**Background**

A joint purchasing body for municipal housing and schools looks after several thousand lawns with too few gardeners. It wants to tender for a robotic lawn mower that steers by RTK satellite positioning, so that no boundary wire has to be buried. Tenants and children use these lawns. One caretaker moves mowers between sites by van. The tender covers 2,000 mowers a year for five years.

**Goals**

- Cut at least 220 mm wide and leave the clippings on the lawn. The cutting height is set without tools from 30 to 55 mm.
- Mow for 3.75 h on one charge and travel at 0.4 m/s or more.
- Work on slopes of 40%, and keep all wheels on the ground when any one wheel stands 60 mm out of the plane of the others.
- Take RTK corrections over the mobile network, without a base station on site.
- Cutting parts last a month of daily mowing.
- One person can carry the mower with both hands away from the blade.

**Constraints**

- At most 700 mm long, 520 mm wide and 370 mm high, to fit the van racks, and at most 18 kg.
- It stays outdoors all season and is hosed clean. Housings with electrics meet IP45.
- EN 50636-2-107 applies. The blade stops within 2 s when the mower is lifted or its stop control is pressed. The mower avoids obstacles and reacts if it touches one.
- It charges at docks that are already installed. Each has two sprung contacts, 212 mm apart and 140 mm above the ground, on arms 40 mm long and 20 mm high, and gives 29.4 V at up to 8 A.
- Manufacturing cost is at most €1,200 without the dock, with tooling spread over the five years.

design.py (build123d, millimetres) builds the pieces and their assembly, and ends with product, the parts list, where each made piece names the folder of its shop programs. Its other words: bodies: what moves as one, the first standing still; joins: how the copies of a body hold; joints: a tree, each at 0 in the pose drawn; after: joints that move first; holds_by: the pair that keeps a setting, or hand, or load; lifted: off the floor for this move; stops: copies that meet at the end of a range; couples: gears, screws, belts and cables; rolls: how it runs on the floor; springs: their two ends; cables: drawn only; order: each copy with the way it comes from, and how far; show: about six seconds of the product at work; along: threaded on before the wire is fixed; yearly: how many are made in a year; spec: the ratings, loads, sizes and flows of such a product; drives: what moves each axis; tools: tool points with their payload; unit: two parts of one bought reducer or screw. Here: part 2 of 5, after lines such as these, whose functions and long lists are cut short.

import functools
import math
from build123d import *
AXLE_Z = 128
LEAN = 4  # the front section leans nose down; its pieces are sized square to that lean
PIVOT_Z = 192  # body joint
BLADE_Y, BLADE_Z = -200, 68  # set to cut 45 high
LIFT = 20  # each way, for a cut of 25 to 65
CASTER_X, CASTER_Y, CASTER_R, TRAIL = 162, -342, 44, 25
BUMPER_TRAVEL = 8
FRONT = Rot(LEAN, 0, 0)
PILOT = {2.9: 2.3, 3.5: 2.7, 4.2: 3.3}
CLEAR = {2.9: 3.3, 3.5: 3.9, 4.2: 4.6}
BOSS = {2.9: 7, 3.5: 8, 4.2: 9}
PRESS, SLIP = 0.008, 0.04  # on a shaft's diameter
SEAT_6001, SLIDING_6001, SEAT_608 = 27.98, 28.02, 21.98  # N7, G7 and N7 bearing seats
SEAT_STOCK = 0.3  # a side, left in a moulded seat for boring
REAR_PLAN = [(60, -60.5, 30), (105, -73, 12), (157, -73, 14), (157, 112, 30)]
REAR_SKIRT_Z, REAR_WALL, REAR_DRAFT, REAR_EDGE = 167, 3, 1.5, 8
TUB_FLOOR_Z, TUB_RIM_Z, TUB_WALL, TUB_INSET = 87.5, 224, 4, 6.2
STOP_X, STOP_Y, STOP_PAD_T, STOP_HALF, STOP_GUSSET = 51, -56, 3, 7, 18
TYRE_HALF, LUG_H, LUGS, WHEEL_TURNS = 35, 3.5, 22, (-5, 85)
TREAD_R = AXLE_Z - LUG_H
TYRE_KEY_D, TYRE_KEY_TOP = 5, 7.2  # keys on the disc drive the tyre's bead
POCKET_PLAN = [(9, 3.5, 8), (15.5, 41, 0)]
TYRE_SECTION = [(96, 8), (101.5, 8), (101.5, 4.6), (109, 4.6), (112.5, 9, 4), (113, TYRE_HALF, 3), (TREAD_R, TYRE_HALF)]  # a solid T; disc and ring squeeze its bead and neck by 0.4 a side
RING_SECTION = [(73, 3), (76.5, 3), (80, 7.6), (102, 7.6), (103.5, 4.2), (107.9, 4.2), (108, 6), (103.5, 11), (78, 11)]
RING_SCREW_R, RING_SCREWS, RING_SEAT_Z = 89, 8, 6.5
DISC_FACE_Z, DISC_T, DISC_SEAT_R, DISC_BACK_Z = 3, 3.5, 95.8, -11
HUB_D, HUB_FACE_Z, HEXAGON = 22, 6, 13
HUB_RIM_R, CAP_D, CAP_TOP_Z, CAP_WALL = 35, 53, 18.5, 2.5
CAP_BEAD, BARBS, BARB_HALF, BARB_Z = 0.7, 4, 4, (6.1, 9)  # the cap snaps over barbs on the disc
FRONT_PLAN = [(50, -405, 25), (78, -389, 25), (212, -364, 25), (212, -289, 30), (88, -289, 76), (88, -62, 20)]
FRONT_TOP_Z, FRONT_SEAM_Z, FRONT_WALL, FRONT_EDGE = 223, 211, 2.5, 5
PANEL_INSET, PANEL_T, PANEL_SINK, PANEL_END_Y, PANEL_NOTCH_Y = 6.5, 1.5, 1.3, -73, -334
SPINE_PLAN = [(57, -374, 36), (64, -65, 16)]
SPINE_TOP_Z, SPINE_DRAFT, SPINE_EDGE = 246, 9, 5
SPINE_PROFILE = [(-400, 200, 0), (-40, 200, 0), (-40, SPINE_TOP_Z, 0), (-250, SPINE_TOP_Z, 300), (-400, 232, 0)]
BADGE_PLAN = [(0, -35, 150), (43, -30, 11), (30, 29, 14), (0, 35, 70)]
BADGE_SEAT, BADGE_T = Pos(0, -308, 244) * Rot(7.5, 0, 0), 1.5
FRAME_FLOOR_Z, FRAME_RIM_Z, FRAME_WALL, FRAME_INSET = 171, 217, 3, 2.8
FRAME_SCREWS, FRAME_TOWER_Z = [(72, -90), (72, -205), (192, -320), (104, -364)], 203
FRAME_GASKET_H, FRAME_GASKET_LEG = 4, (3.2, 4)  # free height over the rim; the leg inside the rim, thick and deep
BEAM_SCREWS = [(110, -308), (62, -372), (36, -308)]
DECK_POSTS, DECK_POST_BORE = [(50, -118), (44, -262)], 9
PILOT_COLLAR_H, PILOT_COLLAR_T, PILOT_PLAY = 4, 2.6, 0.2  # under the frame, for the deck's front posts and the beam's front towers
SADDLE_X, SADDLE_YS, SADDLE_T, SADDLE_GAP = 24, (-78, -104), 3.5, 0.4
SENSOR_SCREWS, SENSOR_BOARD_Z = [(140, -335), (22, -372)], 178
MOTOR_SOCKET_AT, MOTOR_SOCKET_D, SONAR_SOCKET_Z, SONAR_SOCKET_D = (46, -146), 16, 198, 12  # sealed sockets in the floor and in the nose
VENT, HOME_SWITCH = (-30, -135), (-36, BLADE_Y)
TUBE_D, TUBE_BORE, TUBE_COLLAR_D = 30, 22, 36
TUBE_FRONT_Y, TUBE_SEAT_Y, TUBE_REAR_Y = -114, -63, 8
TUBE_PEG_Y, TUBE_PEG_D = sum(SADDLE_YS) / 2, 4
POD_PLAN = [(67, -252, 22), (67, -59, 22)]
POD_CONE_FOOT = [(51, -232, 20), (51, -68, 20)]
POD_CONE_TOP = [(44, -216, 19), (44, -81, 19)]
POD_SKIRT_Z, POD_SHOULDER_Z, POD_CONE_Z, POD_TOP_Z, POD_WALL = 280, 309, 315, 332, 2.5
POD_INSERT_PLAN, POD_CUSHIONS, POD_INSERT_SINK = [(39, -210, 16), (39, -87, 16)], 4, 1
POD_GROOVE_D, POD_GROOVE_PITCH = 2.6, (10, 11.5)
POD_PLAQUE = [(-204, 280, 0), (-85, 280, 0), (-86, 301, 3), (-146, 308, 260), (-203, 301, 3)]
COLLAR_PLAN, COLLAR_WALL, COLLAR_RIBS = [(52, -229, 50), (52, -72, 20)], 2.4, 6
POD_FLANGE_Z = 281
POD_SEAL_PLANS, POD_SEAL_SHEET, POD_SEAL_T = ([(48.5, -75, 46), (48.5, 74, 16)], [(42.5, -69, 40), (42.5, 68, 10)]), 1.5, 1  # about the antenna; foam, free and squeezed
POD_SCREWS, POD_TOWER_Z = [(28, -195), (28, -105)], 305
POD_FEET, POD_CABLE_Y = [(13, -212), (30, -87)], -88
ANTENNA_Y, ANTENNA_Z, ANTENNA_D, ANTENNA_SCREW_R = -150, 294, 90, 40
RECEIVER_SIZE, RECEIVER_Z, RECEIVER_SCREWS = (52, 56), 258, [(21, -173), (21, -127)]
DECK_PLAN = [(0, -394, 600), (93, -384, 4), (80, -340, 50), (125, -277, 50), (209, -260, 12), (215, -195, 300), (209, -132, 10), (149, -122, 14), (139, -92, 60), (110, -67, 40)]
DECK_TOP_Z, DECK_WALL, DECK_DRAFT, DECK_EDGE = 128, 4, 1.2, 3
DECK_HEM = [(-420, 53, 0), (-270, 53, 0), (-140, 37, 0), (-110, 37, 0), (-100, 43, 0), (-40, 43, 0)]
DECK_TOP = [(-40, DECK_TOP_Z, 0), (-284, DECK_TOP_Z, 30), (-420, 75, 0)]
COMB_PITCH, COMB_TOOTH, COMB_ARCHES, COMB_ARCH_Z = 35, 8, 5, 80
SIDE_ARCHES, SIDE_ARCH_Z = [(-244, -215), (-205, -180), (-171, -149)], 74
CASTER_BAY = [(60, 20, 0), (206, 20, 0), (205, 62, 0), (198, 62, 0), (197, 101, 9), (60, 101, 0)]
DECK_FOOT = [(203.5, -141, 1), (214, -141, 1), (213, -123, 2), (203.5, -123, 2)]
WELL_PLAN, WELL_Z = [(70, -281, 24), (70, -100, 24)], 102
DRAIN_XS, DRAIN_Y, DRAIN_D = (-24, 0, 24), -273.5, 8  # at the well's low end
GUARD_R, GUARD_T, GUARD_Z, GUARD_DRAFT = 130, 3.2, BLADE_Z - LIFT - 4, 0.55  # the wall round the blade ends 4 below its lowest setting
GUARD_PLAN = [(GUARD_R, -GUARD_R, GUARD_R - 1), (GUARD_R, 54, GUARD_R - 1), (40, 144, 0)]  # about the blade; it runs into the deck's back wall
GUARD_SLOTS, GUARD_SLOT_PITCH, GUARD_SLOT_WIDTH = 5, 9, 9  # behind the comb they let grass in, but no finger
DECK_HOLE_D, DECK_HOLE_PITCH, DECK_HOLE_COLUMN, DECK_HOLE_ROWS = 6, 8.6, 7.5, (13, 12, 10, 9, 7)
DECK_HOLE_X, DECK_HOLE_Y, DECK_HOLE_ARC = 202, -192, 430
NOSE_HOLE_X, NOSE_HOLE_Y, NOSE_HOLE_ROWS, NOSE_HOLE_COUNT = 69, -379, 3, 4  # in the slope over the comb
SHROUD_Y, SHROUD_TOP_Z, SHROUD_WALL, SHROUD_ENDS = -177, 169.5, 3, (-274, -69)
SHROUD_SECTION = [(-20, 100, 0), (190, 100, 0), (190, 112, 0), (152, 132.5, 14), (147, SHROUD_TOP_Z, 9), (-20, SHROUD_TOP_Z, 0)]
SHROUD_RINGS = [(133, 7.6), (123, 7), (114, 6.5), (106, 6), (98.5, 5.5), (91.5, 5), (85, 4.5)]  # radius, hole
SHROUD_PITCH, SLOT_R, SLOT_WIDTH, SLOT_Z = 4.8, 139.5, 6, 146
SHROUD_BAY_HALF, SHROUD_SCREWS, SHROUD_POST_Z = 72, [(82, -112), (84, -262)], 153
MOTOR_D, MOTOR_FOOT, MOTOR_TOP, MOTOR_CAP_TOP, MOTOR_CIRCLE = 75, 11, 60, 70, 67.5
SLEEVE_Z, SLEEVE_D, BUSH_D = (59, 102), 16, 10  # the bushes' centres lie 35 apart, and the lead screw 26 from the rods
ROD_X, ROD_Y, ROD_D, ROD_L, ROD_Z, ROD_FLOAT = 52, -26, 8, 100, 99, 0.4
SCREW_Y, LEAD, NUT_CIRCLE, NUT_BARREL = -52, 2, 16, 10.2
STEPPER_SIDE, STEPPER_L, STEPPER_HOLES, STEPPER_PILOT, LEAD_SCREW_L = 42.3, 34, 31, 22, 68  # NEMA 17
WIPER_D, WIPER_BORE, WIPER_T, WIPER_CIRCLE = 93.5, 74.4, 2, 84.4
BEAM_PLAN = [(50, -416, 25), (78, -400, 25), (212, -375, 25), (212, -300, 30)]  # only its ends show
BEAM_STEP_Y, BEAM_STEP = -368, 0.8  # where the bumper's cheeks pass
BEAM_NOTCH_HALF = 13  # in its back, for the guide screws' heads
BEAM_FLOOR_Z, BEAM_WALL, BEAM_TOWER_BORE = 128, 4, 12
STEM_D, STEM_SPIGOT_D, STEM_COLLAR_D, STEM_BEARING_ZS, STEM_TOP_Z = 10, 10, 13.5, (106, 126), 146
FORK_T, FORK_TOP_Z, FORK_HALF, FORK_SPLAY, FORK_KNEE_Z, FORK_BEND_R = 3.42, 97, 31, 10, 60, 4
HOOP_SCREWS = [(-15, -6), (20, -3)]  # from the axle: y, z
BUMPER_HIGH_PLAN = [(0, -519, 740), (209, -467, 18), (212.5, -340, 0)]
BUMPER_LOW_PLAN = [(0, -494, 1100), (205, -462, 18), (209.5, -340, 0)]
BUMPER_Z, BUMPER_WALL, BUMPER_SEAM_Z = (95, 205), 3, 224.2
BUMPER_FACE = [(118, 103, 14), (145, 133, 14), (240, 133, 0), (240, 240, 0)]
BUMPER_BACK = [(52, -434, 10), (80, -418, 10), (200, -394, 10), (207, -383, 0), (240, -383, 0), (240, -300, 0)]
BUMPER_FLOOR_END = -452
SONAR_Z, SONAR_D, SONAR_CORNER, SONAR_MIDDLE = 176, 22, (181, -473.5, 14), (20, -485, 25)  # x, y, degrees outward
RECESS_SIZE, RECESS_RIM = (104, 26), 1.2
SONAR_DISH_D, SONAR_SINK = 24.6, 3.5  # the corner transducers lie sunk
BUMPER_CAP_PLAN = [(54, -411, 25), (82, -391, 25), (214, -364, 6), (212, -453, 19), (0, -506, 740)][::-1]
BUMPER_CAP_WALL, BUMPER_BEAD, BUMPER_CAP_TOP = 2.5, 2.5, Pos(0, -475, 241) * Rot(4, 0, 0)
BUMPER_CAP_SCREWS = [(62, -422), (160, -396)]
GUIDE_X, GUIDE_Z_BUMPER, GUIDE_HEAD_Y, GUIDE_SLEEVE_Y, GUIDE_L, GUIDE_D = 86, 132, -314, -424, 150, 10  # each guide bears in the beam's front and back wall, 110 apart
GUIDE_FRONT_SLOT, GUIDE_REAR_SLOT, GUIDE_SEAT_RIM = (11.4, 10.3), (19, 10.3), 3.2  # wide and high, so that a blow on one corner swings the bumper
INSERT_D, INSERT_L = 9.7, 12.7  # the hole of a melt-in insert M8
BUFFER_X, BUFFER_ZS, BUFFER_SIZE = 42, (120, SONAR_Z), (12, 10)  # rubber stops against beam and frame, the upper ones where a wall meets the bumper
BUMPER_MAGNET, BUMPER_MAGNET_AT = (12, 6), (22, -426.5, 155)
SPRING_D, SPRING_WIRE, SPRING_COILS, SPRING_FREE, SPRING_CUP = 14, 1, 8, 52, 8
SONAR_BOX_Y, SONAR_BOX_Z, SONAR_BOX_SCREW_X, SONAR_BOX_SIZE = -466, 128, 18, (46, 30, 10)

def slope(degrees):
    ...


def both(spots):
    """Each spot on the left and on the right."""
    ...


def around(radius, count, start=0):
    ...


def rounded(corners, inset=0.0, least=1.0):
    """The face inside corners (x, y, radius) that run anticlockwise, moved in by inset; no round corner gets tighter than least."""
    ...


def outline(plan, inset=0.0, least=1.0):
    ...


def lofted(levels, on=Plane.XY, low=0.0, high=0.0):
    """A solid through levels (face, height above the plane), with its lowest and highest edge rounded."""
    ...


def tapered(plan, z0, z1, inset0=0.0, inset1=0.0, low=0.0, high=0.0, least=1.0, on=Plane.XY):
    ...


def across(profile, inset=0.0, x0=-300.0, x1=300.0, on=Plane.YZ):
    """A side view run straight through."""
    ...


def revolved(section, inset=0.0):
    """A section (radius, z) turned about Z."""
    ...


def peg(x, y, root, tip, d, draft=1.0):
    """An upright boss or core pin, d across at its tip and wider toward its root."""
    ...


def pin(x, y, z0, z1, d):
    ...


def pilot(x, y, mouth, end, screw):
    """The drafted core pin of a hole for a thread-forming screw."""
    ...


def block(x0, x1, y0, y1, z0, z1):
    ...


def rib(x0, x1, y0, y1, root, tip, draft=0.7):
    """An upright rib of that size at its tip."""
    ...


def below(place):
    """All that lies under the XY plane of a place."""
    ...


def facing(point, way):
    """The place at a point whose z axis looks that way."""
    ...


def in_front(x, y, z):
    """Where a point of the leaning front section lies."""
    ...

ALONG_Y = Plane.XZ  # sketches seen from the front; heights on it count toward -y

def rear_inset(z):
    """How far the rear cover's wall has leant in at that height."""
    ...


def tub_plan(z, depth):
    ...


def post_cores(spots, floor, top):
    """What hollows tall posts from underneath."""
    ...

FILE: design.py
def make_tub_gasket():
    """A U that sits on the tub's rim; its outer leg is squeezed by the cover's skirt."""
    low, high = TUB_RIM_Z - 5, TUB_RIM_Z + 2
    with BuildPart() as gasket:
        add(tapered(REAR_PLAN, low, high, REAR_WALL + rear_inset(low) - 0.5, REAR_WALL + rear_inset(high) - 0.5))
        add(lofted([(tub_plan(low, TUB_WALL + 1.6), low - 1), (tub_plan(high, TUB_WALL + 1.9), high + 1)]), mode=Mode.SUBTRACT)
        with BuildPart(mode=Mode.SUBTRACT):
            add(lofted([(tub_plan(low - 1, 0), low - 1), (tub_plan(TUB_RIM_Z, 0), TUB_RIM_Z)]))
            add(lofted([(tub_plan(low - 1, TUB_WALL), low - 1), (tub_plan(TUB_RIM_Z, TUB_WALL), TUB_RIM_Z)]), mode=Mode.SUBTRACT)
    return gasket.part


# ================================================================ Drive wheels


TYRE_KEYS = around(DISC_SEAT_R, RING_SCREWS, 180 / RING_SCREWS)


def mirrored(half):
    return [*((r, -z, *radius) for r, z, *radius in half), *reversed(half)]


def tread_pockets():
    pocket = Rot(0, 0, 90) * tapered(POCKET_PLAN, TREAD_R - 2, AXLE_Z + 1, 1.2, -0.5, on=ALONG_Y)
    return [Rot(0, 0, (k + 0.5) * 360 / LUGS) * pocket for k in range(LUGS)] + [Rot(0, 0, k * 360 / LUGS) * Rot(180, 0, 0) * pocket for k in range(LUGS)]


def make_tyre():
    with BuildPart() as lugs:
        add(revolved([(TREAD_R - 1, -TYRE_HALF), (AXLE_Z, -TYRE_HALF), (AXLE_Z, -0.6), (AXLE_Z - 0.7, 0), (AXLE_Z, 0.6), (AXLE_Z, TYRE_HALF), (TREAD_R - 1, TYRE_HALF)]))
        add(tread_pockets(), mode=Mode.SUBTRACT)
    with BuildPart() as tyre:
        add([revolved(mirrored(TYRE_SECTION)), lugs.part])
        add([peg(x, y, side * 10, 0, TYRE_KEY_D + 0.5) for x, y in TYRE_KEYS for side in (1, -1)], mode=Mode.SUBTRACT)
    return tyre.part


def make_clamp_ring():
    screws, between = around(RING_SCREW_R, RING_SCREWS), around(RING_SCREW_R, RING_SCREWS, 180 / RING_SCREWS)
    with BuildPart() as ring:
        add(revolved(RING_SECTION))
        add([peg(x, y, 9, DISC_FACE_Z, 11.5) for x, y in screws])
        add([peg(x, y, 12, RING_SEAT_Z, 7.4, 2) for x, y in screws], mode=Mode.SUBTRACT)
        add([pin(x, y, 0, 12, CLEAR[3.5]) for x, y in screws] + [pin(x, y, 0, 12, 4) for x, y in between], mode=Mode.SUBTRACT)
    return ring.part


CAP_BORE_R = CAP_D / 2 - CAP_WALL
BARB_TURNS = [Rot(0, 0, 180 / RING_SCREWS + k * 360 / BARBS) for k in range(BARBS)]


def barb_windows():
    """The core reaches the barbs' undersides through them."""
    return [turn * rib(CAP_BORE_R - CAP_BEAD - 0.6, CAP_BORE_R + 0.6, -BARB_HALF - 0.4, BARB_HALF + 0.4, -1, BARB_Z[0]) for turn in BARB_TURNS]


def make_wheel_disc():
    back, collar, (low, high) = DISC_FACE_Z - DISC_T, CAP_BORE_R - CAP_BEAD - 0.1, BARB_Z
    barb = revolved([(collar - 1, low), (CAP_BORE_R - 0.02, low), (CAP_BORE_R - 0.03, low + 0.7), (collar - 0.4, high - 0.2), (collar - 1, high - 0.2)]) & block(0, 30, -BARB_HALF, BARB_HALF, 0, 10)
    flange = [(r, -z) for r, z in RING_SECTION[3:8]]
    with BuildPart() as disc:
        add(revolved([(0, back), (DISC_SEAT_R - 3.3, back), (DISC_SEAT_R - 3, DISC_BACK_Z), *flange[::-1], (DISC_SEAT_R, flange[0][1]), (DISC_SEAT_R - 0.2, DISC_FACE_Z), (0, DISC_FACE_Z)]))
        add(revolved([(HUB_RIM_R - 3, 2), (HUB_RIM_R + 0.5, 2), (HUB_RIM_R - 0.3, DISC_FACE_Z + 1.2), (HUB_RIM_R - 2.2, DISC_FACE_Z + 1.2)]))
        add(revolved([(collar - 2.6, 2), (collar + 0.03, 2), (collar - 0.04, high - 1), (collar - 0.6, high), (collar - 2.4, high)]))  # centres the cap
        add([turn * barb for turn in BARB_TURNS])
        add(barb_windows(), mode=Mode.SUBTRACT)
        add([peg(x, y, flange[0][1] - 1, TYRE_KEY_TOP, TYRE_KEY_D, 0.6) for x, y in TYRE_KEYS])
        add([peg(0, 0, 1, DISC_BACK_Z, HUB_D - 0.5), peg(0, 0, 1, HUB_FACE_Z, HUB_D - 0.5)])
        add([peg(x, y, 1, DISC_BACK_Z, BOSS[3.5] + 0.4) for x, y in around(RING_SCREW_R, RING_SCREWS)])
        add([Rot(0, 0, k * 360 / RING_SCREWS) * rib(HUB_D / 2 - 2, RING_SCREW_R - 3, -1.1, 1.1, 1, DISC_BACK_Z + 1) for k in range(RING_SCREWS)])
        add([pilot(x, y, DISC_FACE_Z, DISC_BACK_Z - 1, 3.5) for x, y in around(RING_SCREW_R, RING_SCREWS)], mode=Mode.SUBTRACT)
        with BuildSketch():
            RegularPolygon(HEXAGON / 2 + 0.1, 6, major_radius=False)
        extrude(amount=20, both=True, mode=Mode.SUBTRACT)
    return disc.part


def make_hub_cap():
    r, inner = CAP_D / 2, CAP_BORE_R
    bead = [(inner, BARB_Z[0] - 0.05, 0), (inner - CAP_BEAD, BARB_Z[0] - 0.05, 0), (inner - CAP_BEAD, DISC_FACE_Z + 1.6, 0), (inner + 0.3, DISC_FACE_Z, 0)]
    with BuildPart() as cap:
        add(revolved([(-5, CAP_TOP_Z - CAP_WALL - 0.5, 0), (inner - 0.3, CAP_TOP_Z - CAP_WALL - 0.5, 1), (inner - 0.02, BARB_Z[0] + 1.5, 0), *bead, (r + 2, DISC_FACE_Z, 0), (r + 1.95, DISC_FACE_Z + 1.2, 0), (r + 0.3, DISC_FACE_Z + 2.4, 1.5),
                      (r - 0.3, CAP_TOP_Z - 1, 1.5), (r - 3.5, CAP_TOP_Z - 1, 0), (r - 4.3, CAP_TOP_Z, 0), (-5, CAP_TOP_Z, 0)]))
    return cap.part


# ================================================================ Front cover, frame and pod


@functools.cache
def spine_form(depth):
    inset = lambda z: depth + (z - FRONT_TOP_Z) * slope(SPINE_DRAFT)
    foot = FRONT_TOP_Z - FRONT_EDGE + 0.5 - 0.8 * depth
    with BuildPart() as form:
        add(tapered(SPINE_PLAN, foot, 250, inset(foot), inset(250)))
        add(across(SPINE_PROFILE, depth), mode=Mode.INTERSECT)
        fillet([e for e in form.edges() if e.bounding_box().min.Z > FRONT_TOP_Z], SPINE_EDGE - depth)
        add(BADGE_SEAT * tapered(BADGE_PLAN, -9 - depth, -depth, depth - 4, depth, high=0 if depth else 1))
    return form.part


def front_cover_form(depth):
    """The front cover's outside, or the surface so deep under it; the flat top is thicker, for the panel's recess."""
    with BuildPart() as form:
        add(tapered(FRONT_PLAN, FRONT_SEAM_Z - bool(depth), FRONT_TOP_Z - 1.4 * depth, depth, depth + 0.25, high=FRONT_EDGE - depth))
        add(spine_form(depth))
    return form.part


def panel_face(grow=0.0):
    with BuildSketch() as panel:
        add(outline(FRONT_PLAN, PANEL_INSET - grow))
        add(outline(SPINE_PLAN, grow - 1.5), mode=Mode.SUBTRACT)
        with Locations((0, PANEL_END_Y - 8 + grow)):
            Rectangle(300, 60, align=(Align.CENTER, Align.MIN), mode=Mode.SUBTRACT)
    return panel.sketch


def make_front_cover():
    inside = FRONT_TOP_Z - 1.4 * FRONT_WALL
    with BuildPart() as cover:
        add(front_cover_form(0))
        with BuildSketch(Plane.XY.offset(FRONT_TOP_Z - PANEL_SINK)):
            add(panel_face(0.3))
        extrude(amount=PANEL_SINK + 0.1, mode=Mode.SUBTRACT)
        add(front_cover_form(FRONT_WALL), mode=Mode.SUBTRACT)
        add(rib(-62, 62, SPINE_PLAN[1][1] - 4.3, SPINE_PLAN[1][1] - 1, SPINE_TOP_Z, inside) & spine_form(FRONT_WALL - 1))  # carries the gasket's land on across the spine
        add([peg(x, y, inside + 1, FRAME_TOWER_Z, BOSS[4.2]) for x, y in both(FRAME_SCREWS)])
        add([pin(x, y, FRAME_TOWER_Z, inside, PILOT[4.2]) for x, y in both(FRAME_SCREWS)], mode=Mode.SUBTRACT)
        add([pin(x, y, 235, 250, CLEAR[3.5]) for x, y in both(POD_FEET)] + [pin(0, POD_CABLE_Y, 235, 250, 12)], mode=Mode.SUBTRACT)
    return cover.part


def make_top_panel():
    with BuildPart() as panel:
        with BuildSketch():
            add(panel_face())
            with Locations(both([(FRONT_PLAN[2][0] - PANEL_INSET, PANEL_NOTCH_Y)])):
                Rectangle(5, 10, mode=Mode.SUBTRACT)  # to prise it out
        extrude(amount=PANEL_T)
    return panel.part


def make_badge():
    with BuildPart() as badge:
        add(tapered(BADGE_PLAN, 0, BADGE_T, 1.5, 1.7, high=0.9))
    return badge.part


def frame_inset(z):
    return FRAME_INSET + (FRAME_RIM_Z - z) * slope(1)


@functools.cache
def frame_form(depth):
    floor, rim = FRAME_FLOOR_Z + depth, FRAME_RIM_Z + bool(depth)
    with BuildPart() as form:
        add(tapered(FRONT_PLAN, floor, rim, frame_inset(floor) + depth, frame_inset(rim) + depth))
        add([peg(x, y, FRAME_FLOOR_Z - 1, FRAME_TOWER_Z - FRAME_WALL + depth, 9 + 1.6 * depth) for x, y in both(FRAME_SCREWS)], mode=Mode.SUBTRACT)
    return form.part


RODS = both([(ROD_X, BLADE_Y + ROD_Y)])
STEPPER_AT = (0, BLADE_Y + SCREW_Y)
STEPPER_SCREWS = [(STEPPER_AT[0] + x * STEPPER_HOLES / 2, STEPPER_AT[1] + y * STEPPER_HOLES / 2) for x in (1, -1) for y in (1, -1)]
SADDLE_SCREWS = both([(SADDLE_X, y) for y in SADDLE_YS])
TUBE_AXIS = facing((0, 0, PIVOT_Z), (0, 1, 0))
SONAR_SOCKET_HOLE = facing((0, FRONT_PLAN[0][1] + frame_inset(SONAR_SOCKET_Z), SONAR_SOCKET_Z), (0, -1, -slope(1)))
SLEEVE_STOP_Z = BLADE_Z + LIFT + SLEEVE_Z[1] + 1  # the carrier's sleeves rise into hollow towers
DECK_POST_D, BEAM_TOWER_D = DECK_POST_BORE + 1.4 * DECK_WALL, BEAM_TOWER_BORE + 1.5 * BEAM_WALL + 0.5  # where they meet the frame
BEAM_TOWER_Z = 150  # where the upright towers cross their leaning screws


def rod_sockets(mouth, end):
    """Each has a lead-in. The right rod's is a slot, so that the carrier sets the rods' distance."""
    r, (left, right), inward = ROD_D / 2 + 0.05, RODS, math.copysign(1, end - mouth)
    slot = [(r + ROD_FLOAT, -r, r - 0.1), (r + ROD_FLOAT, r, r - 0.1)]
    return [pin(*left, mouth, end, 2 * r), peg(*left, mouth, mouth + inward, 2 * r, 40), Pos(*right, 0) * lofted([(outline(slot, inset), z) for inset, z in ((-0.9, mouth), (-0.08, mouth + inward), (0, end))])]


def pilot_collar(x, y, d):
    """Leads in and centres a post of that diameter under the frame's floor."""
    r, tip = (d + PILOT_PLAY) / 2, FRAME_FLOOR_Z - PILOT_COLLAR_H
    return Pos(x, y, 0) * revolved([(r + 1.2, tip), (r + PILOT_COLLAR_T, tip), (r + PILOT_COLLAR_T + 0.1, FRAME_FLOOR_Z + 1), (r - 0.02, FRAME_FLOOR_Z + 1), (r + 0.04, tip + 2)])


def frame_sockets():
    """Blind holes that open under the frame, so that its room stays sealed."""
    return ([pin(x, y, FRAME_FLOOR_Z - 1, FRAME_FLOOR_Z + 14, PILOT[4.2]) for x, y in both(BEAM_SCREWS + DECK_POSTS)] + [peg(x, y, FRAME_FLOOR_Z - 1, SLEEVE_STOP_Z, SLEEVE_D + 2) for x, y in RODS]
            + rod_sockets(SLEEVE_STOP_Z, ROD_Z + ROD_L + 0.5))


def frame_tube_hole():
    return TUBE_AXIS * pin(0, 0, TUBE_SEAT_Y - 7, TUBE_SEAT_Y + 1, TUBE_D + 0.2)


@functools.cache
def frame_blank():
    floor, top, wall_x = FRAME_FLOOR_Z + FRAME_WALL, PIVOT_Z - SADDLE_GAP, FRONT_PLAN[-1][0] - FRAME_INSET - FRAME_WALL + 0.1
    with BuildPart() as cradle:
        add([rib(-wall_x, wall_x, y - 1.2, y + 1.2, floor - 1, top) for y in SADDLE_YS])
        add([rib(x - 1.2, x + 1.2, SADDLE_YS[0], TUBE_SEAT_Y - 4, floor - 1, top) for x in (STOP_X, -STOP_X)])  # back the roll stops
        add([peg(x, y, floor - 1, top, BOSS[4.2]) for x, y in SADDLE_SCREWS])
        add(TUBE_AXIS * pin(0, 0, TUBE_FRONT_Y, TUBE_SEAT_Y, TUBE_D - SLIP), mode=Mode.SUBTRACT)
    with BuildPart() as roll_stop:  # a tab under two gussets
        on_tab, root, tip = facing((0, 0, FRAME_FLOOR_Z + 2), (0, 1, 0)), TUBE_SEAT_Y - 4, STOP_Y + 5.5
        add([on_tab * rib(x - 1.1, x + 1.1, -STOP_GUSSET - 3, 0, root, tip - 0.2, 0.55) for x in (STOP_HALF - 1.7, 1.7 - STOP_HALF)])
        add(across([(root, FRAME_FLOOR_Z), (tip, FRAME_FLOOR_Z), (tip, floor), (root + 2, floor + STOP_GUSSET), (root, floor + STOP_GUSSET + 0.1)]), mode=Mode.INTERSECT)
        add(on_tab * rib(-STOP_HALF, STOP_HALF, -1.88, 1.88, root, tip, 0.55))
    with BuildPart() as frame:
        add(frame_form(0))
        add(TUBE_AXIS * peg(0, 0, TUBE_SEAT_Y - 4, TUBE_SEAT_Y, TUBE_COLLAR_D + 1, 2))
        add([Pos(x, 0, 0) * roll_stop.part for x in (STOP_X, -STOP_X)])
        add(frame_form(FRAME_WALL), mode=Mode.SUBTRACT)
        add(cradle.part)
        add([peg(x, y, floor - 1, FRAME_FLOOR_Z + 16.5, BOSS[4.2]) for x, y in both(BEAM_SCREWS + DECK_POSTS)])
        add([peg(x, y, floor - 1, top, d) for x, y in RODS for top, d in ((SLEEVE_STOP_Z + FRAME_WALL, SLEEVE_D + 7.5), (ROD_Z + ROD_L + 3, ROD_D + 6))])
        add([peg(x, y, floor - 1, tip, BOSS[2.9]) for x, y in both(SENSOR_SCREWS) for tip in (SENSOR_BOARD_Z, FRAME_FLOOR_Z - 4)])
        add([pilot_collar(x, y, DECK_POST_D) for x, y in both(DECK_POSTS[1:])] + [pilot_collar(x, y + (FRAME_FLOOR_Z - BEAM_TOWER_Z) * slope(LEAN), BEAM_TOWER_D) for x, y in both(BEAM_SCREWS[1:2])])
        add([rib(x - 0.9, x + 0.9, FRONT_PLAN[0][1], FRONT_PLAN[0][1] + 24, floor - 1, FRAME_RIM_Z - 5, 0.55) & frame_form(FRAME_WALL / 2) for x in (BUFFER_X, -BUFFER_X)])  # back the bumper's buffers
        add(frame_sockets() + [frame_tube_hole()], mode=Mode.SUBTRACT)
        add([pin(x, y, floor, PIVOT_Z + 1, PILOT[4.2]) for x, y in SADDLE_SCREWS] + [pin(x, y, FRAME_FLOOR_Z - 1.6, SENSOR_BOARD_Z + 1, PILOT[2.9]) for x, y in both(SENSOR_SCREWS)], mode=Mode.SUBTRACT)
        add([pin(x, y, FRAME_TOWER_Z - 5, FRAME_TOWER_Z + 1, CLEAR[4.2]) for x, y in both(FRAME_SCREWS)], mode=Mode.SUBTRACT)
        through = [(*STEPPER_AT, STEPPER_PILOT + 0.2), *((x, y, 3.4) for x, y in STEPPER_SCREWS), (*MOTOR_SOCKET_AT, MOTOR_SOCKET_D + 0.3), (*VENT, 12.3)]
        add([pin(x, y, FRAME_FLOOR_Z - 1, floor + 1, d) for x, y, d in through], mode=Mode.SUBTRACT)
        add(peg(*STEPPER_AT, floor, floor - 2.1, STEPPER_PILOT, 45), mode=Mode.SUBTRACT)  # holds an O-ring 22 x 1.5
    return frame.part


def make_front_frame():
    with BuildPart() as frame:
        add(frame_blank())
        add(SONAR_SOCKET_HOLE * pin(0, 0, 1, -FRAME_WALL - 1, SONAR_SOCKET_D + 0.3), mode=Mode.SUBTRACT)
    return frame.part


def make_frame_gasket():
    """An L of soft sponge that sits on the frame's rim; it follows the cover where that bows between its screws."""
    (thick, deep), inner, top = FRAME_GASKET_LEG, FRAME_INSET + FRAME_WALL, FRAME_RIM_Z + FRAME_GASKET_H
    with BuildPart() as gasket:
        add(tapered(FRONT_PLAN, FRAME_RIM_Z, top, FRAME_INSET + 0.7, FRAME_INSET + 1.8))
        add(tapered(FRONT_PLAN, FRAME_RIM_Z - deep, FRAME_RIM_Z, inner + 0.1, inner))
        add(tapered(FRONT_PLAN, FRAME_RIM_Z - deep - 1, top + 1, inner + thick, inner + thick + 0.2), mode=Mode.SUBTRACT)
    return gasket.part


def make_saddle():
    """Clamps the pivot tube in the frame; its peg clocks and locates it. z = 0 is the tube's axis."""
    y0, y1 = SADDLE_YS[1] - 6, SADDLE_YS[0] + 5
    along = facing((0, 0, 0), (0, 1, 0))
    with BuildPart() as saddle:
        add(along * pin(0, 0, y0 - 2, y1 + 2, TUBE_D + 2 * SADDLE_T))
        add(block(-40, 40, y0 - 2, y1 + 2, 0, SADDLE_T))
        add(tapered([(SADDLE_X + 6, y0, 5), (SADDLE_X + 6, y1, 5)], 0, 20, 0, 0.5), mode=Mode.INTERSECT)
        add(along * pin(0, 0, y0 - 3, y1 + 3, TUBE_D - SLIP), mode=Mode.SUBTRACT)
        add(peg(0, TUBE_PEG_Y, TUBE_D / 2 + 1, TUBE_D / 2 - 3.5, TUBE_PEG_D - 0.25))
        add([pin(x, y, -1, 5, CLEAR[4.2]) for x, y in SADDLE_SCREWS], mode=Mode.SUBTRACT)
    return saddle.part


@functools.cache
def pod_form(depth):
    foot = POD_SKIRT_Z - bool(depth)
    levels = [(POD_PLAN, depth, foot), (POD_PLAN, depth + 1, POD_SHOULDER_Z - depth), (POD_CONE_FOOT, 0.8 * depth, POD_CONE_Z - depth), (POD_CONE_TOP, 0.8 * depth, POD_TOP_Z - 1.3 * depth)]
    with BuildPart() as form:
        add(lofted([(outline(plan, inset), z) for plan, inset, z in levels]))
        for z, radius in ((levels[1][2], 5 - depth), (levels[3][2], 3.5 - depth)):
            fillet(form.edges().filter_by_position(Axis.Z, z - 0.01, z + 0.01).filter_by(lambda e: e.bounding_box().size.Z < 0.05), radius)
    return form.part


def pod_grooves():
    """Flutes up the pod's cone: five at each end, three round each corner, the rest along the sides."""
    def spots(plan):
        (half, front, r), (_, back, _) = plan
        ends = [(k * POD_GROOVE_PITCH[0] * (half - r) / 25, y) for k in range(-2, 3) for y in (front, back)]
        corners = [(half - r + r * math.cos(math.radians(a)), y + way * r * (math.sin(math.radians(a)) - 1)) for y, way in ((front, -1), (back, 1)) for a in (12, 42, 72)]
        sides = [(half, (front + back) / 2 + (k - 4) * POD_GROOVE_PITCH[1] * (back - front - 2 * r) / 100) for k in range(9)]
        return ends + both(corners + sides)
    grooves = []
    for foot, top in zip(spots(POD_CONE_FOOT), spots(POD_CONE_TOP)):
        foot, top = Vector(*foot, POD_CONE_Z), Vector(*top, POD_TOP_Z)
        start, length = foot + (top - foot) * 0.08 + Vector(0, 0, 0.7), (top - foot).length * 0.7
        grooves.append(Plane(start, z_dir=top - foot).location * revolved([(0, -1), (POD_GROOVE_D / 2, -1, 1.1), (POD_GROOVE_D / 2, length - 3.4, 6), (0.25, length + 0.8), (0, length + 0.8)]))
    return grooves


def make_pod_cap():
    with BuildPart() as plaques:
        add(across(POD_PLAQUE, 0, -80, 80))
        add(tapered(POD_PLAN, POD_SKIRT_Z, POD_SHOULDER_Z, -1, 0), mode=Mode.INTERSECT)
        add(block(-90, 90, -300, 0, POD_SHOULDER_Z - 4.5, 320), mode=Mode.SUBTRACT)
    with BuildPart() as cap:
        add([pod_form(0), plaques.part])
        add(pod_grooves(), mode=Mode.SUBTRACT)
        add(tapered(POD_INSERT_PLAN, POD_TOP_Z - POD_INSERT_SINK, POD_TOP_Z + 1, -0.3, -0.4), mode=Mode.SUBTRACT)
        add(pod_form(POD_WALL), mode=Mode.SUBTRACT)
        add([peg(x, y, POD_TOP_Z - 2.5, POD_TOWER_Z, BOSS[3.5]) for x, y in both(POD_SCREWS)])
        add([pin(x, y, POD_TOWER_Z, POD_TOWER_Z + 21, PILOT[3.5]) for x, y in both(POD_SCREWS)], mode=Mode.SUBTRACT)
    return cap.part

def make_pod_insert():
    (half, front, _), (_, back, _) = POD_INSERT_PLAN
    pitch, seam, crest = (back - front + 2) / POD_CUSHIONS, 2, 4.2
    with BuildPart() as insert:
        with BuildSketch(Plane.YZ):
            with BuildLine():
                for k in range(POD_CUSHIONS):
                    y = front - 1 + k * pitch
                    ThreePointArc((y, seam), (y + pitch / 2, crest), (y + pitch, seam))
                Polyline((back + 1, seam), (back + 1, 0), (front - 1, 0), (front - 1, seam))
            make_face()
        extrude(amount=half + 1, both=True)
        add(lofted([(outline(POD_INSERT_PLAN, inset), z) for inset, z in ((0, 0), (0.1, 1.5), (2, 3.1), (7, crest + 0.3))]), mode=Mode.INTERSECT)
    return insert.part


def collar_inset(z):
    return (POD_FLANGE_Z - z) * slope(1)


def make_pod_collar():
    pitch = (POD_FLANGE_Z - SPINE_TOP_Z - 8) / COLLAR_RIBS
    steps = [(0, SPINE_TOP_Z)] + [(deep, SPINE_TOP_Z + 6 + k * pitch + up) for k in range(COLLAR_RIBS) for deep, up in ((0, 0), (1, 0.9), (0, 1.8))] + [(0, POD_FLANGE_Z)]
    with BuildPart() as collar:
        add(lofted([(outline(COLLAR_PLAN, deep + collar_inset(z)), z) for deep, z in steps]))
        add(tapered(COLLAR_PLAN, SPINE_TOP_Z, POD_FLANGE_Z, COLLAR_WALL + collar_inset(SPINE_TOP_Z), COLLAR_WALL), mode=Mode.SUBTRACT)
    return collar.part


ANTENNA_SCREWS = [(0, ANTENNA_Y + way * ANTENNA_SCREW_R) for way in (1, -1)]
POD_LIP_Z, POD_LIP_INSET, POD_FLOOR_Z = POD_FLANGE_Z + 8, 4.6, SPINE_TOP_Z + POD_SEAL_T


@functools.cache
def pod_base_form(depth):
    floor, inset = POD_FLOOR_Z + depth, COLLAR_WALL + depth
    with BuildPart() as form:
        add(tapered(COLLAR_PLAN, floor, POD_LIP_Z + 30, inset + collar_inset(floor), inset + collar_inset(POD_LIP_Z + 30)))
        add([peg(x, y, SPINE_TOP_Z - 1, POD_TOWER_Z - POD_WALL + depth, 7.6 + 1.6 * depth, 0.7) for x, y in both(POD_SCREWS)], mode=Mode.SUBTRACT)
    return form.part


def pod_base_sockets():
    return [pin(x, y, SPINE_TOP_Z - 1, SPINE_TOP_Z + 11.5, PILOT[3.5]) for x, y in both(POD_FEET)] + post_cores(ANTENNA_SCREWS, SPINE_TOP_Z, ANTENNA_Z)


def make_pod_base():
    floor, shelf = POD_FLOOR_Z + POD_WALL, POD_FLANGE_Z + POD_WALL
    with BuildPart() as base:
        add(pod_base_form(0))
        add(block(-90, 90, -300, 0, shelf, 340), mode=Mode.SUBTRACT)
        add(tapered(POD_PLAN, POD_FLANGE_Z, shelf, 3, 2.9))
        with BuildPart():  # the lip that carries the gasket
            add(tapered(POD_PLAN, shelf, POD_LIP_Z, POD_LIP_INSET, POD_LIP_INSET + 0.1))
            add(tapered(POD_PLAN, shelf, POD_LIP_Z, POD_LIP_INSET + 2, POD_LIP_INSET + 1.9), mode=Mode.SUBTRACT)
        add([peg(x, y, POD_FLANGE_Z, POD_TOWER_Z, 7.6 + 1.6 * POD_WALL, 0.7) for x, y in both(POD_SCREWS)])
        add(pod_base_form(POD_WALL), mode=Mode.SUBTRACT)
        add([peg(x, y, floor - 1, SPINE_TOP_Z + 13.5, BOSS[3.5]) for x, y in both(POD_FEET)] + [peg(x, y, floor - 1, ANTENNA_Z, 10.5) for x, y in ANTENNA_SCREWS])
        add([peg(x, y, POD_FLOOR_Z + 1, SPINE_TOP_Z, BOSS[3.5]) for x, y in both(POD_FEET)])  # lands, which set the seal's squeeze
        add([peg(x, y, floor - 1, RECEIVER_Z, BOSS[2.9]) for x, y in both(RECEIVER_SCREWS)])
        add(pod_base_sockets() + [peg(x, y, SPINE_TOP_Z - 1, POD_TOWER_Z - POD_WALL, 7.6, 0.7) for x, y in both(POD_SCREWS)], mode=Mode.SUBTRACT)
        add([pin(x, y, POD_TOWER_Z - 4, POD_TOWER_Z + 1, CLEAR[3.5]) for x, y in both(POD_SCREWS)] + [pin(0, POD_CABLE_Y, SPINE_TOP_Z - 1, floor + 1, 12)], mode=Mode.SUBTRACT)
        add([pin(x, y, ANTENNA_Z - 12.5, ANTENNA_Z + 1, PILOT[3.5]) for x, y in ANTENNA_SCREWS] + [pin(x, y, floor - 0.2, RECEIVER_Z + 1, PILOT[2.9]) for x, y in both(RECEIVER_SCREWS)], mode=Mode.SUBTRACT)
    return base.part


def make_pod_gasket():
    with BuildPart() as gasket:
        add(tapered(POD_PLAN, 0, 4, POD_WALL - 0.35, POD_WALL - 0.2))
        add(tapered(POD_PLAN, 0, 4, POD_LIP_INSET, POD_LIP_INSET + 0.07), mode=Mode.SUBTRACT)
    return gasket.part


def make_pod_seal():
    with BuildPart() as seal:
        with BuildSketch():
            add(outline(POD_SEAL_PLANS[0]))
            add(outline(POD_SEAL_PLANS[1]), mode=Mode.SUBTRACT)
        extrude(amount=POD_SEAL_SHEET)
    return seal.part


# ================================================================ Deck and shroud


@functools.cache
def deck_form(depth):
    """The deck's outside before its combs are cut, with the well for the cutter; or the surface so deep under it."""
    inset = lambda z: depth + (z - DECK_TOP_Z) * slope(DECK_DRAFT)
    foot = 30 - depth
    with BuildPart() as form:
        add(tapered(DECK_PLAN, foot, DECK_TOP_Z + 2, inset(foot), inset(DECK_TOP_Z + 2)))
        add(across([(-420, 20, 0), (-40, 20, 0), *DECK_TOP], depth), mode=Mode.INTERSECT)
        if depth < 1:
            fillet([e for e in form.edges() if e.bounding_box().min.Z > 70], DECK_EDGE - depth)
        add(tapered(WELL_PLAN, WELL_Z - depth, DECK_TOP_Z + 1, 1 - depth, -depth, low=2 + depth), mode=Mode.SUBTRACT)
    return form.part


WIPER_SCREWS = around(WIPER_CIRCLE / 2, 4, 45)


def deck_holes():
    holes = []
    for column, count in enumerate(DECK_HOLE_ROWS):
        for k in range(count):
            y = DECK_HOLE_Y + (5.3 - 1.5 * column - k) * DECK_HOLE_PITCH
            x = DECK_HOLE_X - column * DECK_HOLE_COLUMN - (y - DECK_HOLE_Y) ** 2 / (2 * DECK_HOLE_ARC)
            holes.append((x, y, DECK_HOLE_D - 0.5 * max(0, 4 - k - 2 * column)))
    return both(holes)


def deck_posts(depth):
    """The hollow posts up to the frame and the shroud: their bores at depth 0, their outsides at the wall's depth."""
    kinds = ((DECK_POSTS, WELL_Z, FRAME_FLOOR_Z, DECK_POST_BORE), (SHROUD_SCREWS, DECK_TOP_Z, SHROUD_POST_Z, 7.6))
    return [peg(x, y, foot - DECK_WALL - 1 + depth / 2, top - DECK_WALL + depth, bore + 1.4 * depth, 0.8) for spots, foot, top, bore in kinds for x, y in both(spots)]


def arch_cut(u0, u1, top):
    return [(u0 - 1, 20, 0), (u1 + 1, 20, 0), (u1 - 0.3, top, (u1 - u0) / 2 - 1), (u0 + 0.3, top, (u1 - u0) / 2 - 1)]


def nose_holes():
    spots = [(NOSE_HOLE_X - (k + row % 2 / 2) * DECK_HOLE_PITCH, NOSE_HOLE_Y + row * DECK_HOLE_PITCH) for row in range(NOSE_HOLE_ROWS) for k in range(NOSE_HOLE_COUNT)]
    return [peg(x, y, COMB_ARCH_Z, WELL_Z + 5, DECK_HOLE_D - 0.5) for x, y in both(spots)]


def blade_guard():
    """A wall all round the blade, inside the bays of the casters and the tyres."""
    draft = (DECK_TOP_Z - GUARD_Z) * slope(GUARD_DRAFT)
    slot = across(arch_cut(-GUARD_SLOT_WIDTH / 2, GUARD_SLOT_WIDTH / 2, COMB_ARCH_Z), 0, GUARD_R - 5, GUARD_R + 10, ALONG_Y)
    with BuildPart() as guard:
        add(tapered(GUARD_PLAN, GUARD_Z, DECK_TOP_Z, -GUARD_T, -GUARD_T - draft))
        add(tapered(GUARD_PLAN, GUARD_Z, DECK_TOP_Z, 0, draft), mode=Mode.SUBTRACT)
        add([Rot(0, 0, (k - (GUARD_SLOTS - 1) / 2) * GUARD_SLOT_PITCH) * slot for k in range(GUARD_SLOTS)], mode=Mode.SUBTRACT)
    return Pos(0, BLADE_Y, 0) * guard.part & deck_form(DECK_WALL / 2)


def make_deck():
    stop_z = BLADE_Z - LIFT + SLEEVE_Z[0] - 1
    with BuildPart() as deck:
        add(deck_form(0))
        add(deck_form(DECK_WALL), mode=Mode.SUBTRACT)
        add(across(DECK_HEM + [(-40, 200, 0), (-420, 200, 0)]), mode=Mode.INTERSECT)
        for side in (1, -1):
            turn = lambda corners: corners if side > 0 else [(-x, z, r) for x, z, r in corners[::-1]]
            with BuildPart(mode=Mode.SUBTRACT):  # room for the caster to swing
                add(across(turn(CASTER_BAY), 0, 240, 400, ALONG_Y))
                add(across([(-381.5, 10, 0), (-230, 10, 0), (-230, 94, 0), (-330, 94, 20), (-380.5, 80, 8)], 0, *sorted((side * 60, side * 130))) + block(side * 125, side * 220, -400, -230, 10, 110), mode=Mode.INTERSECT)
            add(across(turn([(106, 20, 0), (203, 20, 0), (201, 108, 6), (110, 108, 8)]), 0, 50, 145, ALONG_Y), mode=Mode.SUBTRACT)  # clears the tyre when the body rolls
            add([across(arch_cut(*span, SIDE_ARCH_Z), 0, *sorted((side * 195, side * 230))) for span in SIDE_ARCHES], mode=Mode.SUBTRACT)
            add(lofted([(rounded(turn(DECK_FOOT)), 37), (rounded(turn(DECK_FOOT), 0.1), 41)]) - deck_form(DECK_WALL / 2))
        gaps = [(k - (COMB_ARCHES - 1) / 2) * COMB_PITCH for k in range(COMB_ARCHES)]
        add([across(arch_cut(x - (COMB_PITCH - COMB_TOOTH) / 2, x + (COMB_PITCH - COMB_TOOTH) / 2, COMB_ARCH_Z), 0, 375, 410, ALONG_Y) for x in gaps], mode=Mode.SUBTRACT)
        add(blade_guard())
        add(deck_posts(DECK_WALL) + [peg(x, y, WELL_Z - 1, stop_z, ROD_D + 6) for x, y in RODS] + [peg(x, y, WELL_Z - 2, ROD_Z - 2.5, ROD_D + 5) for x, y in RODS])
        add([peg(x, BLADE_Y + y, WELL_Z - 2, WELL_Z - 8.5, BOSS[2.9] - 1) for x, y in WIPER_SCREWS])
        add(deck_posts(0) + rod_sockets(stop_z, ROD_Z) + [pin(x, y, ROD_Z - 3, ROD_Z, ROD_D / 2) for x, y in RODS], mode=Mode.SUBTRACT)  # the sockets drain
        add([pin(x, y, FRAME_FLOOR_Z - 6, FRAME_FLOOR_Z + 1, CLEAR[4.2]) for x, y in both(DECK_POSTS)] + [pin(x, y, SHROUD_POST_Z - 6, SHROUD_POST_Z + 1, CLEAR[3.5]) for x, y in both(SHROUD_SCREWS)], mode=Mode.SUBTRACT)
        add([peg(0, BLADE_Y, WELL_Z - 6, WELL_Z + 1, MOTOR_D + 3)] + [peg(x, DRAIN_Y, WELL_Z - 6, WELL_Z + 1, DRAIN_D) for x in DRAIN_XS], mode=Mode.SUBTRACT)  # the motor's hole, the drains
        add([peg(x, BLADE_Y + y, WELL_Z - 9, WELL_Z + 1, PILOT[2.9] - 0.1, 0.55) for x, y in WIPER_SCREWS], mode=Mode.SUBTRACT)
        add([peg(x, y, DECK_TOP_Z - DECK_WALL - 1, DECK_TOP_Z + 1, d) for x, y, d in deck_holes()] + nose_holes(), mode=Mode.SUBTRACT)
    return deck.part


@functools.cache
def shroud_form(depth):
    foot = DECK_TOP_Z - bool(depth)
    with BuildPart() as form:
        add(Pos(0, SHROUD_Y, 0) * revolved(SHROUD_SECTION, depth))
        add(tapered([(200, SHROUD_ENDS[0], 0), (200, SHROUD_ENDS[1], 0)], foot, SHROUD_TOP_Z + 1, depth, depth + 1), mode=Mode.INTERSECT)
    return form.part


def shroud_rows(radius, margin):
    """The angles from the x axis at which a hole at that radius stays on the shroud."""
    angles = [(k + 0.5) * SHROUD_PITCH for k in range(-14, 14)]
    spot = lambda a: (radius * math.cos(math.radians(a)), SHROUD_Y + radius * math.sin(math.radians(a)))
    free = lambda x, y: x > SHROUD_BAY_HALF + margin and SHROUD_ENDS[0] + margin + 2 < y < SHROUD_ENDS[1] - margin - 2 and all(math.dist((x, y), s) > margin + 4 for s in SHROUD_SCREWS)
    return [b for a in angles if free(*spot(a)) for b in (a, 180 - a)]


def shroud_slots():
    slot = Rot(0, 0, -90) * tapered([(SLOT_WIDTH / 2, SLOT_R, SLOT_WIDTH / 2 - 0.1), (SLOT_WIDTH / 2, 160, 0)], SLOT_Z, SHROUD_TOP_Z + 1, 0.5, 0, low=1.8)
    return [Pos(0, SHROUD_Y, 0) * Rot(0, 0, a) * slot for a in shroud_rows(SLOT_R + 6, 6)]


def make_shroud():
    with BuildPart() as shroud:
        add(shroud_form(0))
        add(shroud_form(SHROUD_WALL), mode=Mode.SUBTRACT)
        add([peg(x, y, SHROUD_TOP_Z - 1, SHROUD_POST_Z, BOSS[3.5]) for x, y in both(SHROUD_SCREWS)])
        add(tapered([(SHROUD_BAY_HALF, -300, 0), (SHROUD_BAY_HALF, WELL_PLAN[1][1], 20)], DECK_TOP_Z - 1, SHROUD_TOP_Z + 1, 0, -1), mode=Mode.SUBTRACT)
        add([pilot(x, y, SHROUD_POST_Z, SHROUD_TOP_Z - SHROUD_WALL + 0.5, 3.5) for x, y in both(SHROUD_SCREWS)], mode=Mode.SUBTRACT)
        add([Pos(0, SHROUD_Y, 0) * Rot(0, 0, a) * pin(r, 0, SHROUD_TOP_Z - SHROUD_WALL - 1, SHROUD_TOP_Z + 1, d) for r, d in SHROUD_RINGS for a in shroud_rows(r, d / 2 + 3)], mode=Mode.SUBTRACT)
        add(shroud_slots(), mode=Mode.SUBTRACT)
    return shroud.part


# ================================================================ Beam and bumper

BEAM_TOWERS = [(in_front(x, y, BEAM_TOWER_Z), in_front(x, y, FRAME_FLOOR_Z - BEAM_WALL / 2)) for x, y in both(BEAM_SCREWS)]
CASTERS = both([(CASTER_X, CASTER_Y)])
GUIDES = [facing((x, 0, GUIDE_Z_BUMPER), (0, 1, 0)) for x in (GUIDE_X, -GUIDE_X)]
BEAM_OUTLINE = [*BEAM_PLAN, *((GUIDE_X + side * (BEAM_NOTCH_HALF + 0.5), y, 3) for side, y in ((1, BEAM_PLAN[3][1]), (1, GUIDE_HEAD_Y + 0.8), (-1, GUIDE_HEAD_Y + 0.8), (-1, BEAM_PLAN[3][1])))]


@functools.cache
def beam_form(depth):
    with BuildPart() as towers:
        add([peg(at.X, at.Y, 90, 160, BEAM_TOWER_BORE + 1.5 * depth) for at, _ in BEAM_TOWERS])
        add(below(FRONT * Pos(0, 0, FRAME_FLOOR_Z - BEAM_WALL + depth)), mode=Mode.INTERSECT)
    with BuildPart() as form:
        add(tapered(BEAM_OUTLINE, 90, 160, depth + 1.2, depth - 0.3))
        add(below(FRONT * Pos(0, 0, BEAM_FLOOR_Z + depth)), mode=Mode.SUBTRACT)
        if depth < 1:
            fillet(form.faces().sort_by(Axis.Z)[0].edges(), 1.5 - depth)
        add(below(FRONT * Pos(0, 0, FRAME_FLOOR_Z + bool(depth))), mode=Mode.INTERSECT)
        add(towers.part, mode=Mode.SUBTRACT)
    return form.part


def guide_slot(size, waist, mouth, grow=0.0):
    """Along a guide, from its waist to its wider mouth."""
    (width, height), flare = size, abs(mouth - waist) * slope(0.55)
    return tapered([(width / 2, -height / 2, height / 2 - 0.1), (width / 2, height / 2, height / 2 - 0.1)], waist, mouth, -grow, -grow - flare)


def guide_slots(grow=0.0):
    """Those in the beam's front, and those in its back."""
    return [[place * guide_slot(*slot, grow) for place in GUIDES] for slot in ((GUIDE_FRONT_SLOT, -388, GUIDE_SLEEVE_Y - 0.1), (GUIDE_REAR_SLOT, GUIDE_HEAD_Y - BEAM_WALL - 2, GUIDE_HEAD_Y + 1))]


def beam_steps():
    """Ahead of them the beam's ends are set back."""
    with BuildPart() as steps:
        add([block(side * 190, side * 220, -400, BEAM_STEP_Y, 90, 160) for side in (1, -1)])
        add(tapered(BEAM_PLAN, 90, 160, BEAM_STEP + 1.2, BEAM_STEP - 0.3), mode=Mode.SUBTRACT)
    return steps.part


def stem_seats():
    (low, high), seat = STEM_BEARING_ZS, SEAT_6001 / 2 - SEAT_STOCK
    return revolved([(0, 95), (14.4, 95), (14.4, low - 0.5), (seat + 0.05, low + 0.3), (seat - 0.04, low + 8), (12.7, low + 8), (12.9, high), (seat - 0.04, high), (seat + 0.05, high + 7.7), (14.5, high + 9), (0, high + 9)])


@functools.cache
def beam_blank():
    with BuildPart() as room:
        add(beam_form(BEAM_WALL))
        add([peg(x, y, 100, STEM_BEARING_ZS[1] + 8.5, 34) for x, y in CASTERS], mode=Mode.SUBTRACT)
        add([rib(x - 1.2, x + 1.2, -400, -290, 98, 128) for x, _ in CASTERS] + [rib(side * 20, side * CASTER_X, CASTER_Y - 1.2, CASTER_Y + 1.2, 98, 114) for side in (1, -1)], mode=Mode.SUBTRACT)
    with BuildPart() as beam:
        add(beam_form(0))
        add([place * peg(0, 0, -394, GUIDE_SLEEVE_Y, SPRING_D + 3.5, 0.55) for place in GUIDES])
        add(room.part, mode=Mode.SUBTRACT)
        add([Pos(x, y, 0) * stem_seats() for x, y in CASTERS] + sum(guide_slots(), [beam_steps()]), mode=Mode.SUBTRACT)
        add([place * guide_slot(GUIDE_REAR_SLOT, GUIDE_HEAD_Y, GUIDE_HEAD_Y + 5, GUIDE_SEAT_RIM) for place in GUIDES], mode=Mode.SUBTRACT)  # square seats for the heads
        add([pin(top.X, top.Y, top.Z - 5, top.Z + 5, 5) for _, top in BEAM_TOWERS], mode=Mode.SUBTRACT)
        add([pin(x, -385, 90, 112, 6) for x in (-30, 30)], mode=Mode.SUBTRACT)  # drains
        add([peg(at.X, at.Y, at.Z - 4, at.Z + 4, 10) for at in (in_front(x, y, BEAM_FLOOR_Z + BEAM_WALL / 2) for x, y in both(FRAME_SCREWS[2:]))], mode=Mode.SUBTRACT)  # let a driver reach the front cover's screws
    return beam.part


def make_front_beam():
    low, high = STEM_BEARING_ZS
    with BuildPart() as beam:
        add(beam_blank())
        add([pin(x, y, *span, SEAT_6001) for x, y in CASTERS for span in ((low - 1, low + 8), (high, high + 9))], mode=Mode.SUBTRACT)
    return beam.part


SONARS = [facing((side * x, y, SONAR_Z), (side * math.sin(math.radians(a)), -math.cos(math.radians(a)), 0)) * Pos(0, 0, -sink) for (x, y, a), sink in ((SONAR_CORNER, SONAR_SINK), (SONAR_MIDDLE, 0)) for side in (1, -1)]


def sonar_recess(grow):
    """The recess with the V that the middle transducers look out of, or the surface so far behind it."""
    (length, height), (x, y, angle) = RECESS_SIZE, SONAR_MIDDLE
    slot = [(length / 2, SONAR_Z - height / 2, height / 2 - 0.2), (length / 2, SONAR_Z + height / 2, height / 2 - 0.2)]
    deepest = y + 18 * slope(angle)
    face = lofted([(outline(BUMPER_LOW_PLAN), BUMPER_Z[0]), (outline(BUMPER_HIGH_PLAN), BUMPER_Z[1])]).faces().sort_by(Axis.Y)[0]
    flat = lambda inset, ahead: ALONG_Y.offset(ahead) * outline(slot, inset - grow).outer_wire()
    on_face = lambda inset, deep: flat(inset, 520).project_to_shape(face, (0, 1, 0))[0].translate((0, deep, 0))
    bevel = [on_face(0, RECESS_RIM), on_face(-1.5 * RECESS_RIM, -0.5 * RECESS_RIM), flat(-1.5 * RECESS_RIM - 0.3, 500)] if grow < 1 else [flat(-0.2, 500)]  # it follows the leaning, curved face
    with BuildPart() as recess:
        add(Solid.make_loft([flat(0.9, 465), *bevel], ruled=True))
        add(tapered([(70, -510, 0), (70, deepest, 0), (x + 18, deepest, 3), (x - 12, y - 12 * slope(angle), 3)], 150, 200, -grow, -grow), mode=Mode.INTERSECT)
    return recess.part


@functools.cache
def bumper_form(depth):
    """The bumper's outside, running on past its open back; or the surface so deep under it."""
    past = lambda plan: [(x, y + (y > -400) * 2 * depth, r) for x, y, r in plan]
    with BuildPart() as form:
        add(lofted([(outline(past(BUMPER_LOW_PLAN), depth), BUMPER_Z[0]), (outline(past(BUMPER_HIGH_PLAN), depth), BUMPER_Z[1])]))
        add(tapered(BUMPER_FACE, 320, 505, depth - 155 * slope(3), depth + 30 * slope(3), on=ALONG_Y), mode=Mode.INTERSECT)
        add(below(FRONT * Pos(0, 0, BUMPER_SEAM_Z - depth)), mode=Mode.INTERSECT)
        add([sonar_recess(depth), *(place * peg(0, 0, 6, -depth, SONAR_DISH_D + 1.2 * depth, 30) for place in SONARS[:2])], mode=Mode.SUBTRACT)
    return form.part


BUFFER_Y = BEAM_PLAN[0][1] + 0.3 - BUMPER_TRAVEL - BUFFER_SIZE[1]
BUFFERS = [facing((x, BUFFER_Y, z), (0, 1, 0)) for z in BUFFER_ZS for x in (BUFFER_X, -BUFFER_X)]
BUMPER_MAGNETS = [facing(at, (0, 1, 0)) for at in both([BUMPER_MAGNET_AT])]
GUIDE_BOSS_Y = GUIDE_HEAD_Y - GUIDE_L
SONAR_BOX_SCREWS = [facing((x, 0, SONAR_BOX_Z), (0, 1, 0)) for x in (SONAR_BOX_SCREW_X, -SONAR_BOX_SCREW_X)]


def bumper_cutaways():
    """What the beam and the casters need of the room behind the bumper."""
    return [tapered(BUMPER_BACK, 145, 210),
            tapered([(192, BUMPER_FLOOR_END, 10), (201, BUMPER_BACK[3][1], 0), (240, BUMPER_BACK[3][1], 0), (240, -300, 0)], 90, 145)]


@functools.cache
def bumper_blank():
    cup, inside = GUIDE_BOSS_Y + SPRING_CUP, bumper_form(BUMPER_WALL / 2)
    posts = [*((place, BUFFER_SIZE[0] + 0.4, 7) for place in BUFFERS), *((place, BUMPER_MAGNET[0] + 3.4, 10) for place in BUMPER_MAGNETS)]  # place, outside, core
    with BuildPart() as room:
        add(bumper_form(BUMPER_WALL))
        add([place * peg(0, 0, -495, cup, SPRING_D + 4.4, 0.55) for place in GUIDES] + [place * peg(0, 0, -495, SONAR_BOX_Y, BOSS[2.9]) for place in SONAR_BOX_SCREWS], mode=Mode.SUBTRACT)
    with BuildPart() as body:
        add(bumper_form(0))
        add(room.part, mode=Mode.SUBTRACT)
        for cutaway in bumper_cutaways():
            add(cutaway, mode=Mode.SUBTRACT)
        add([place * peg(0, 0, -70, 0, d, 0.55) & inside for place, d, _ in posts])
        add([place * peg(0, 0, cup + 1, GUIDE_BOSS_Y, SPRING_D + 0.5) for place in GUIDES] + [place * pin(0, 0, GUIDE_BOSS_Y - INSERT_L - 1, GUIDE_BOSS_Y + 1, INSERT_D) for place in GUIDES], mode=Mode.SUBTRACT)
        add([place * pin(0, 0, 1, -BUMPER_MAGNET[1], BUMPER_MAGNET[0] + 0.1) for place in BUMPER_MAGNETS], mode=Mode.SUBTRACT)
        cores = [*(place * peg(0, 0, 0, -70, d, 0.55) for place, _, d in posts), *(place * peg(0, 0, GUIDE_BOSS_Y, -495, 8.6, 0.55) for place in GUIDES), *(place * pilot(0, 0, SONAR_BOX_Y, -495, 2.9) for place in SONAR_BOX_SCREWS)]
        add([core & bumper_form(BUMPER_WALL - 0.3) for core in cores], mode=Mode.SUBTRACT)
        slot = [(CLEAR[3.5] / 2, -2, 1.9), (CLEAR[3.5] / 2 + 0.4, 30, 0)]  # the cap's screws sit in slots that open to the back
        add([FRONT * Pos(x, y, 0) * tapered(slot, BUMPER_SEAM_Z - 4, BUMPER_SEAM_Z + 1) for x, y in both(BUMPER_CAP_SCREWS)], mode=Mode.SUBTRACT)
    return body.part


def make_bumper_body():
    with BuildPart() as body:
        add(bumper_blank())
        add([place * pin(0, 0, -7, 3, SONAR_D) for place in SONARS], mode=Mode.SUBTRACT)
    return body.part


@functools.cache
def bumper_cap_form(depth):
    with BuildPart() as form:
        add(tapered(BUMPER_CAP_PLAN, BUMPER_SEAM_Z - bool(depth), 255, BUMPER_BEAD + depth, BUMPER_BEAD + depth + 1, least=5.5 - depth))
        add(below(BUMPER_CAP_TOP * Pos(0, 0, -depth)), mode=Mode.INTERSECT)
        fillet(form.faces().sort_by(Axis.Z)[-1].edges(), 4.5 - depth)
    return form.part


def make_bumper_cap():
    with BuildPart() as room:
        add(bumper_cap_form(BUMPER_CAP_WALL))
        add([peg(x, y, 255, BUMPER_SEAM_Z, BOSS[3.5]) for x, y in both(BUMPER_CAP_SCREWS)], mode=Mode.SUBTRACT)
    with BuildPart() as cap:
        add(bumper_cap_form(0))
        add(tapered(BUMPER_CAP_PLAN, BUMPER_SEAM_Z, BUMPER_SEAM_Z + 3, 0, 0.1, high=1.8))  # the bead along the seam
        add(room.part, mode=Mode.SUBTRACT)
        add([pin(x, y, BUMPER_SEAM_Z, BUMPER_SEAM_Z + 17, PILOT[3.5]) for x, y in both(BUMPER_CAP_SCREWS)], mode=Mode.SUBTRACT)
    return cap.part


# ================================================================ Casters; the origin is on the lawn under the swivel

CASTER_AXLE = facing((0, TRAIL, CASTER_R), (1, 0, 0))
FORK_HOLES = [(TRAIL + y, CASTER_R + z) for y, z in HOOP_SCREWS]
FORK_BENDS = (90 - FORK_SPLAY, FORK_SPLAY)
FORK_SETBACKS = [FORK_BEND_R * slope(angle / 2) for angle in FORK_BENDS]
FORK_RISE = FORK_TOP_Z - FORK_T - FORK_KNEE_Z
